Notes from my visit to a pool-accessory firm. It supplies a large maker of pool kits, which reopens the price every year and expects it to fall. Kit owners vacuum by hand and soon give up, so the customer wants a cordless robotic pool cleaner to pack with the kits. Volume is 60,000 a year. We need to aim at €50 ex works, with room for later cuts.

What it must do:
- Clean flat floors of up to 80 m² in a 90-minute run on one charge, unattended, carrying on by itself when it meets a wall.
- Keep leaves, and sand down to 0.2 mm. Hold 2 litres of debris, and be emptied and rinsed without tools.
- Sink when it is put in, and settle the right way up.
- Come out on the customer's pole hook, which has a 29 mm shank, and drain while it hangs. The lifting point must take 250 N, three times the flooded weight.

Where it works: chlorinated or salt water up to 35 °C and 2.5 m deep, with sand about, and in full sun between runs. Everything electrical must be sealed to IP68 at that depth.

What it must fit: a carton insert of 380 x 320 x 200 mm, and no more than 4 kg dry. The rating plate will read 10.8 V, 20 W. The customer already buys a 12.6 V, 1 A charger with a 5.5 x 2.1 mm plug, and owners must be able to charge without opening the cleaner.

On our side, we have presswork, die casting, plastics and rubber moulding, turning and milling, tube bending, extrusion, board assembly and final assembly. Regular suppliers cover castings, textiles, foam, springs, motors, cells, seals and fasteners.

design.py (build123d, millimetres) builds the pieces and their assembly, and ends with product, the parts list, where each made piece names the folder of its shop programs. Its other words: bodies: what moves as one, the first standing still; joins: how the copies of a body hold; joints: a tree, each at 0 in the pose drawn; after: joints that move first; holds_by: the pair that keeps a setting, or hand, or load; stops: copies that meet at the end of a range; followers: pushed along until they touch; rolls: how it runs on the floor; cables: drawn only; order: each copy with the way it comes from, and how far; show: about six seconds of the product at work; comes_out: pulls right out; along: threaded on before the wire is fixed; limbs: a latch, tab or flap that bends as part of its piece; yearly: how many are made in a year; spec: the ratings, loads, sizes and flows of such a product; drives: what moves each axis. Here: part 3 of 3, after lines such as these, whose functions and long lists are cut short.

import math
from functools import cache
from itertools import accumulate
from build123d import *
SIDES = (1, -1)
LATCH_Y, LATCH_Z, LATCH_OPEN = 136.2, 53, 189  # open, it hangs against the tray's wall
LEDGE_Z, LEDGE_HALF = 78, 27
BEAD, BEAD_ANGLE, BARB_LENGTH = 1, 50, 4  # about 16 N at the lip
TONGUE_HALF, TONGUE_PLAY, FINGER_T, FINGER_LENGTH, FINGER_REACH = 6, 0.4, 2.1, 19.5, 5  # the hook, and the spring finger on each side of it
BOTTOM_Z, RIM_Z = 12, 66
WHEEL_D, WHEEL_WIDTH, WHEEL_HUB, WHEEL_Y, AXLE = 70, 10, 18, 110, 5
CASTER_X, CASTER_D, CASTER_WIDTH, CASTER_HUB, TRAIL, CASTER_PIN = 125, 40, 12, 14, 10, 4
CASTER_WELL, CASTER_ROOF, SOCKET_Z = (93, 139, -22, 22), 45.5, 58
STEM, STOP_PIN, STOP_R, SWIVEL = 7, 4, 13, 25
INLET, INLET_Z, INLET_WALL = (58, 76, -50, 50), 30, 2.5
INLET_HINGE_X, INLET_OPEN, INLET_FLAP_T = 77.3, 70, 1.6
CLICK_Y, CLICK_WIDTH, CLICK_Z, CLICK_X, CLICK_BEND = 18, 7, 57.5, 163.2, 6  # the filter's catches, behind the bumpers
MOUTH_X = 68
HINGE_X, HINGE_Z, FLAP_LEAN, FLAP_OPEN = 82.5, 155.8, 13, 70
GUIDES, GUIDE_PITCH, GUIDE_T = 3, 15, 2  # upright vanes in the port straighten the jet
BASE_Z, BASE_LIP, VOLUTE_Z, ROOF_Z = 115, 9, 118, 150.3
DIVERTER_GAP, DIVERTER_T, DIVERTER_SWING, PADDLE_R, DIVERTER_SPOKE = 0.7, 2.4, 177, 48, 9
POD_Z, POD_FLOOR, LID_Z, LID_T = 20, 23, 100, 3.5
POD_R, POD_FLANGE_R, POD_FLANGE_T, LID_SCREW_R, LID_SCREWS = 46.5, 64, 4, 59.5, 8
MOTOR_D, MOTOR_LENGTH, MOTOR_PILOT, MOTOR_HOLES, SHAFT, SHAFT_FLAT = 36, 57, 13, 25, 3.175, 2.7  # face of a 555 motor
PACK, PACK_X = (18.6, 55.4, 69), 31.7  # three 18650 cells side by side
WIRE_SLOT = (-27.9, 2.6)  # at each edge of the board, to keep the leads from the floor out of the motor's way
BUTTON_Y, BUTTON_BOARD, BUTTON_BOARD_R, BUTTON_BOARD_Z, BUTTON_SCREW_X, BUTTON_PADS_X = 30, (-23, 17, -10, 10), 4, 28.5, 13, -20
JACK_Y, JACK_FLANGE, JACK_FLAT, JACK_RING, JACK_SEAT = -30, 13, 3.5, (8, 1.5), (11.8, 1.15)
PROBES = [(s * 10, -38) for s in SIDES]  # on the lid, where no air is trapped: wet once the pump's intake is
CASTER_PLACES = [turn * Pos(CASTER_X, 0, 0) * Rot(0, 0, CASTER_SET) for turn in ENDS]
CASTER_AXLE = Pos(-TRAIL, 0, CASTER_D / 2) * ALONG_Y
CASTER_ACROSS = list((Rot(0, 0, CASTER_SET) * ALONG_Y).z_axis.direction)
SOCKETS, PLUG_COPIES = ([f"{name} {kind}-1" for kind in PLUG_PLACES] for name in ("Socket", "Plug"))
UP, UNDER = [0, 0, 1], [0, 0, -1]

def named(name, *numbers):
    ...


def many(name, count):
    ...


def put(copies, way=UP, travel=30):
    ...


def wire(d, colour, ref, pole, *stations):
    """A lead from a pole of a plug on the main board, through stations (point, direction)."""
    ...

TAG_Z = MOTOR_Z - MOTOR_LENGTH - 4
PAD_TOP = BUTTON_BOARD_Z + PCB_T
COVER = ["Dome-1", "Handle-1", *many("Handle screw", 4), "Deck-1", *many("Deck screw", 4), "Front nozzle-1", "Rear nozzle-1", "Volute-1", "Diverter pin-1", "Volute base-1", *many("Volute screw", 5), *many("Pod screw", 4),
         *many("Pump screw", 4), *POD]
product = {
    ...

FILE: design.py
    "bodies": {
        "tray": ["Tray-1"],
        "cover": COVER,
        "filter": ["Filter frame-1", "Filter mesh-1"],
        "impeller": ["Impeller-1", "Impeller washer-1", "Impeller nut-1", "Motor shaft-1"],
        "diverter": ["Diverter-1"],
        **{f"{end} flap": [f"Outlet flap-{n}", *named("Flap pin", 2 * n - 1, 2 * n)] for n, end in enumerate(("front", "rear"), 1)},
        **{f"{side} latch": [f"Latch-{n}", *named("Latch pin", 2 * n - 1, 2 * n)] for n, side in enumerate(("left", "right"), 1)},
        **{f"{side} wheel": [f"Side wheel-{n}"] for n, side in enumerate(("left", "right"), 1)},
        **{f"{end} fork": [f"Caster {part}-{n}" for part in ("fork", "pin", "washer", "screw")] for n, end in enumerate(("front", "rear"), 1)},
        **{f"{end} wheel": [f"Caster wheel-{n}"] for n, end in enumerate(("front", "rear"), 1)},
    },

    "joins": [
        ["Filter mesh-1", "Filter frame-1", "weld"], ["Charge cap-1", "Pod cup-1", "press"], ["Desiccant-1", "Pod cup-1", "glue"], ["Collar seal-1", "Tray-1", "glue"],
        ["Diverter pin-1", "Volute-1", "press"],
        *([copy, "Pod lid-1", "press"] for copy in many("Shaft seal", 2)), ["Pack pad-1", "Pod cup-1", "glue"], ["Pack pad-2", "Battery pack-1", "glue"], ["Pack pad-3", "Pod lid-1", "glue"],
        *([socket, other, how] for socket, plug in zip(SOCKETS, PLUG_COPIES) for other, how in (("Main board-1", "solder"), (plug, "press"))),
        *([f"{pin}-{n}", f"{holder}-{(n + 1) // 2}", "press"] for pin, holder in (("Flap pin", "Outlet flap"), ("Latch pin", "Latch")) for n in range(1, 5)),
        *([f"{a}-{n}", f"{b}-{n}", "press"] for a, b in (("Caster pin", "Caster fork"), ("Bristle strip", "Brush holder")) for n in (1, 2)),
        *([f"{name}-{n}", "Tray-1", how] for name, how in (("Bumper", "snap"), ("Wheel axle", "snap"), ("Brush holder", "snap"), ("Drain flap", "snap"), ("Ballast cap", "weld")) for n in (1, 2)),
    ],
    "joints": [
        *({"name": f"{side} latch", "type": "hinge", "on": "tray", "moves": f"{side} latch", "at": [0, s * LATCH_Y, LATCH_Z], "axis": [-s, 0, 0], "range": [0, LATCH_OPEN], "holds_by": [f"{side} finger 1", "Dome-1"]}
          for n, side, s in ((1, "left", -1), (2, "right", 1))),
        {"name": "cover", "type": "slide", "on": "tray", "moves": "cover", "at": [0, 0, RIM_Z], "axis": UP, "range": [0, 130], "comes_out": True, "holds_by": "hand", "after": {"left latch": LATCH_OPEN, "right latch": LATCH_OPEN}},
        {"name": "filter", "type": "slide", "on": "tray", "moves": "filter", "at": [0, 0, RIM_Z], "axis": UP, "range": [0, 40], "comes_out": True, "holds_by": "hand",
         "after": {"left latch": LATCH_OPEN, "right latch": LATCH_OPEN, "cover": 130, "front catch": CLICK_BEND, "rear catch": CLICK_BEND}},
        {"name": "impeller", "type": "hinge", "on": "cover", "moves": "impeller", "at": [0, 0, LID_Z], "axis": UP},
        {"name": "diverter", "type": "hinge", "on": "cover", "moves": "diverter", "at": [0, 0, ROOF_Z], "axis": UP, "range": [0, DIVERTER_SWING], "holds_by": "load"},
        *({"name": f"{end} flap", "type": "hinge", "on": "cover", "moves": f"{end} flap", "at": [s * HINGE_X, 0, HINGE_Z], "axis": [0, -s, 0], "range": [0, FLAP_OPEN], "holds_by": "load"} for end, s in (("front", -1), ("rear", 1))),
        *({"name": f"{side} wheel", "type": "hinge", "on": "tray", "moves": f"{side} wheel", "at": [0, s * WHEEL_Y, WHEEL_D / 2], "axis": [0, 1, 0]} for side, s in (("left", -1), ("right", 1))),
        *({"name": f"{end} swivel", "type": "hinge", "on": "tray", "moves": f"{end} fork", "at": [s * CASTER_X, 0, CASTER_ROOF], "axis": UP, "range": [0, SWIVEL], "holds_by": "load"} for end, s in (("front", -1), ("rear", 1))),
        *({"name": f"{end} wheel", "type": "hinge", "on": f"{end} fork", "moves": f"{end} wheel", "at": list((place * CASTER_AXLE).position), "axis": CASTER_ACROSS} for end, place in zip(("front", "rear"), CASTER_PLACES)),
    ],
    "limbs": [
        {"name": "button", "of": "Button boot-1", "box": [[-3.4, -3.4, -4.6], [3.4, 3.4, 3.3]], "at": [-4.9, BUTTON_Y, POD_FLOOR - 3.8], "axis": [0, -1, 0], "range": [0, 8]},
        *({"name": f"{end} inlet", "of": f"Inlet flap-{n}", "box": [[-25, -55, -0.1], [0, 55, 4]], "at": [s * INLET_HINGE_X, 0, INLET_Z + 0.35], "axis": [0, s, 0], "range": [0, INLET_OPEN]} for n, end, s in ((1, "front", -1), (2, "rear", 1))),
        *({"name": f"{side} finger {k}", "of": f"Latch-{n}", "box": [[min(t * TONGUE_HALF, t * 30), -FINGER_REACH - 0.5, LEDGE_Z - LATCH_Z - 0.5], [max(t * TONGUE_HALF, t * 30), 0, LEDGE_Z - LATCH_Z + 4.5]],
           "at": [s * t * TONGUE_HALF, s * (LATCH_Y - 2), LEDGE_Z + BEAD + FINGER_T / 2], "axis": [0, -s * t, 0], "range": [0, 4]} for n, side, s in ((1, "left", -1), (2, "right", 1)) for k, t in enumerate(SIDES, 1)),
        *({"name": f"{end} catch", "of": "Filter frame-1", "box": [[min(s * 160, s * 165), s * CLICK_Y - 6, CLICK_Z - 3], [max(s * 160, s * 165), s * CLICK_Y + 6, RIM_Z - 0.2]],
           "at": [s * (CLICK_X - 1.1), s * CLICK_Y, RIM_Z - 0.2], "axis": [0, s, 0], "range": [0, CLICK_BEND]} for end, s in (("front", -1), ("rear", 1))),
    ],
    "followers": [
        *({"joint": f"{side} finger {k}", "between": [f"Latch-{n}", "Dome-1"], "toward": -1} for n, side in enumerate(("left", "right"), 1) for k in (1, 2)),
    ],
    "stops": [
        *({"joint": "diverter", "at": at, "between": ["Diverter-1", "Volute-1"]} for at in (0, DIVERTER_SWING)),
        *({"joint": f"{end} flap", "at": at, "between": [f"Outlet flap-{n}", f"{end.title()} nozzle-1"]} for n, end in enumerate(("front", "rear"), 1) for at in (0, FLAP_OPEN)),
        *({"joint": f"{end} swivel", "at": at, "between": [f"Caster fork-{n}", "Tray-1"]} for n, end in enumerate(("front", "rear"), 1) for at in (0, SWIVEL)),
        *({"joint": f"{side} latch", "at": LATCH_OPEN, "between": [f"Latch-{n}", "Tray-1"]} for n, side in enumerate(("left", "right"), 1)),
    ],
    # Direct drive: 0.046 N m an ampere and 3.5 ohm; 1.5 A at work, of which bearings and seals take 0.25 A; the controller holds the running draw from the pack at 20 W, limits the current to 2.5 A, and stops the motor after 2 s at that limit, or when the pack's thermistor reads 60 C.
    # Counter-clockwise from above it throws the diverter across the rear duct and blows to the front; clockwise, to the rear.
    "drives": [{"joint": "impeller", "by": ["Motor-1", "Motor shaft-1"], "rated": 0.06, "peak": 0.09, "speed": 6400}],
    "rolls": {"along": [1, 0, 0], "wheels": [["left wheel", "Side wheel-1"], ["right wheel", "Side wheel-2"], ["front wheel", "Caster wheel-1"], ["rear wheel", "Caster wheel-2"]]},
    # Rails: 10.8 V from the pack (J1, with its thermistor) through a 5 A fuse to the H-bridge, 2.5 A at most; 3.3 V, 30 mA from the regulator for controller, accelerometer, buzzer and lamp;
    # 12.6 V, 1 A from the charging socket (J3) through a 2 A fuse and two MOSFETs back to back. The controller shuts these unless the charger gives 12.4 to 12.8 V and the pack is at 0 to 45 C, so the pins are dead in the water.
    # Motor: bridge, J2. Button and lamp: controller, J4; the button puts the bridge to sleep. Water electrodes: controller, J5.
    # All leads stay inside the pod. Those from the lid have a loop, so that they are plugged in while it is held over the cup.
    "cables": [
        *(wire(1.4, colour, "J1", pole, ((-21, y + 6, 93), (1, 0.8, 0)), ((0, y + 14, 92), (1, 0, 0)), ((PACK_X - 7, 20, 90.5 + 1.5 * pole), (1, -0.3, 0)))
          for pole, (colour, y) in enumerate((("red", 13), ("yellow", 10.5), ("black", 8)))),
        *(wire(1, colour, "J4", pole, ((WIRE_SLOT[0], 31 + 1.5 * pole, 82), UNDER), ((WIRE_SLOT[0], 31 + 1.5 * pole, 56), UNDER), ((-25, 26.5 - 1.2 * pole, 44), (0.5, -0.3, -1)),
               ((BUTTON_PADS_X, BUTTON_Y + 4 * (pole - 1), PAD_TOP), UNDER)) for pole, colour in enumerate(("black", "white", "green"))),
        *(wire(1.4, colour, "J2", pole, ((x, y, 82), UNDER), ((x, y, 45), UNDER), ((end - 4, -11, 33), (1, 0.3, 0)), ((end, -0.3, TAG_Z), (0, 1, 0.3)))
          for pole, colour, x, y, end in ((0, "red", -21.5, -7.5, -MOTOR_HOLES / 2), (1, "black", -20.5, -10, MOTOR_HOLES / 2))),
        *(wire(1.2, colour, "J3", pole, ((WIRE_SLOT[0], y, 82), UNDER), ((WIRE_SLOT[0], y, 66), UNDER), ((-21, -26, 52), (1, 0, -0.6)), ((x, JACK_Y, POD_Z + 13), UNDER))
          for pole, colour, x, y in ((0, "red", -1.6, -31), (3, "black", 1.6, -33))),
        *(wire(1, "blue", "J5", pole, ((-19, -17 - 2 * pole, 80), UNDER), ((-14, -24 - 2 * pole, 58), (1, -1, 0)), ((x - 13, y + 5, 88), UP), ((x - 9, y, LID_Z - 1.1), (1, 0, 0))) for pole, (x, y) in enumerate(PROBES)),
    ],
    "order": [
        {"group": "lid", "steps": [
            {"put": ["Pod lid-1"]}, put("Shaft seal-1"), put("Shaft seal-2"), put(many("Screw O-ring", 4)), put(many("Water electrode", 2)), put(many("Electrode lug", 2), UNDER), put(many("Electrode nut", 2), UNDER),
            put("Pack pad-3", UNDER), put("Heat spreader-1", UNDER), put(["Motor-1", "Motor shaft-1"], UNDER, 60), put(many("Motor screw", 2))]},
        {"group": "board", "steps": [{"put": ["Main board-1"]}, put(SOCKETS, [1, 0, 0], 10)]},
        {"group": "volute", "steps": [{"put": ["Volute-1"]}, put("Diverter pin-1", UP, 20)]},
        *({"group": f"{end} outlet", "steps": [{"put": [f"{end.title()} nozzle-1"]}, put(f"Outlet flap-{n}", [s, 0, 0], 50), put(f"Flap pin-{2 * n - 1}", [0, s, 0], 50), put(f"Flap pin-{2 * n}", [0, -s, 0], 50)]}
          for n, end, s in ((1, "front", -1), (2, "rear", 1))),
        {"group": "pump", "steps": [
            {"put": ["Pod cup-1"]}, put("Button boot-1", UP, 90), put("Button board-1", UP, 80), put(many("Board screw", 2), UP, 80), put("Socket O-ring-1", UNDER), put("Charging socket-1", UNDER), put("Socket nut-1", UP, 85),
            put("Desiccant-1", UP, 85), put("Pack pad-1", UP, 85), put("Battery pack-1", UP, 85), put("Pack pad-2"), put("@board", UP, 80), put(PLUG_COPIES), put("Pod O-ring-1"), put("@lid", UP, 70),
            put(many("Lid screw", LID_SCREWS), UNDER, 90), put("Charge cap-1", UNDER), put("Tether washer-1", UNDER), put("Tether screw-1", UNDER),
            put("Volute base-1", UP, 45), put(many("Pod screw", 4)), put("Impeller-1"), put("Impeller washer-1"), put("Impeller nut-1"), put("Diverter-1", UP, 40), put("@volute", UP, 50), put("Volute screw-5", UNDER),
            put("@front outlet", [-1, 0, 0]), put("Deck-1", UP, 70), put(many("Deck screw", 4), UNDER, 55), put("@rear outlet", [1, 0, 0], 100), put(many("Volute screw", 4), UNDER)]},
        {"group": "cover", "steps": [{"put": ["Dome-1"]}, put("Handle-1", UP, 45), put(many("Handle screw", 4), UNDER, 90), put("@pump", UNDER, 120), put(many("Pump screw", 4), UNDER, 110)]},
        {"group": "filter", "steps": [{"put": ["Filter frame-1"]}, put("Filter mesh-1", UNDER, 10)]},
        *({"group": f"caster {n}", "steps": [{"put": [f"Caster fork-{n}"]}, put(f"Caster wheel-{n}", UNDER), put(f"Caster pin-{n}", CASTER_ACROSS)]} for n in (1, 2)),
        *({"group": f"wheel {n}", "steps": [{"put": [f"Side wheel-{n}"]}, put(f"Wheel axle-{n}", [0, 1, 0])]} for n in (1, 2)),
        *({"group": f"brush {n}", "steps": [{"put": [f"Brush holder-{n}"]}, put(f"Bristle strip-{n}", UNDER, 10)]} for n in (1, 2)),
        {"put": ["Tray-1"]}, put(named("Ballast plate", 1, 2), UP, 65), put(named("Ballast plate", 3, 4), UP, 65), put(many("Ballast cap", 2), UP, 65), put("Collar seal-1", UP, 65), put(many("Drain flap", 2), UNDER),
        put(many("Inlet flap", 2), UP, 50), put(many("Clamp strip", 2), UP, 50), put(many("Strip screw", 6), UP, 60),
        *(put(f"@{group} {n}", UNDER, 70) for group in ("wheel", "caster", "brush") for n in (1, 2)), put(many("Caster washer", 2)), put(many("Caster screw", 2)),
        put("Bumper-1", [-1, 0, 0]), put("Bumper-2", [1, 0, 0]), put("@filter"), put("@cover", UP, 70),
        *(step for n, s in ((1, -1), (2, 1)) for step in (put(f"Latch-{n}", [0, s, 0]), put(f"Latch pin-{2 * n - 1}", [s, 0, 0], 40), put(f"Latch pin-{2 * n}", [-s, 0, 0], 40))),
    ],
    "show": [
        {"move": {"impeller": -360, "rear flap": FLAP_OPEN, "front inlet": 50, "rear inlet": 50, "rear swivel": SWIVEL}, "seconds": 0.5},
        {"move": {"impeller": -1440, "roll": -250}, "seconds": 1.5, "steady": True},
        {"move": {"rear flap": 0, "front inlet": 0, "rear inlet": 0}, "seconds": 0.4},
        {"move": {"impeller": -1260, "diverter": DIVERTER_SWING}, "seconds": 0.2},
        {"move": {"impeller": -1080, "front flap": FLAP_OPEN, "front inlet": 50, "rear inlet": 50, "front swivel": SWIVEL, "rear swivel": 0}, "seconds": 0.4},
        {"move": {"impeller": 0, "roll": 0}, "seconds": 1.5, "steady": True},
        {"move": {"front flap": 0, "front inlet": 0, "rear inlet": 0}, "seconds": 0.4},
        {"move": {"left latch": LATCH_OPEN, "right latch": LATCH_OPEN}, "seconds": 0.6},
        {"move": {"cover": 130}, "seconds": 1},
        {"move": {"front catch": CLICK_BEND, "rear catch": CLICK_BEND}, "seconds": 0.1},
        {"move": {"filter": 40}, "seconds": 0.6},
    ],
    # Handle and latches are rated for three times the flooded weight; lifted, it hangs with its centre of mass under the grip.
    "spec": {"size": [340, 280, 175], "grams": 3400, "volts": 10.8, "watts": 20, "run_hours": 1.5, "ip": 68,
             "loads": [{"on": "Handle-1", "newtons": 250, "way": [0.8, 0, 0.6], "at": [150, 0, 170]}],
             "flows": [{"of": "water", "bar": 0.03, "in": [s * (INLET[0] + INLET[1]) / 2, 0, BOTTOM_Z + 3], "out": [s * (MOUTH_X + 8), GUIDE_PITCH / 2, 135], "open": {f"{end} inlet": INLET_OPEN, f"{end} flap": FLAP_OPEN, "diverter": at}}
                       for end, s, at in (("front", -1, DIVERTER_SWING), ("rear", 1, 0))]},
}
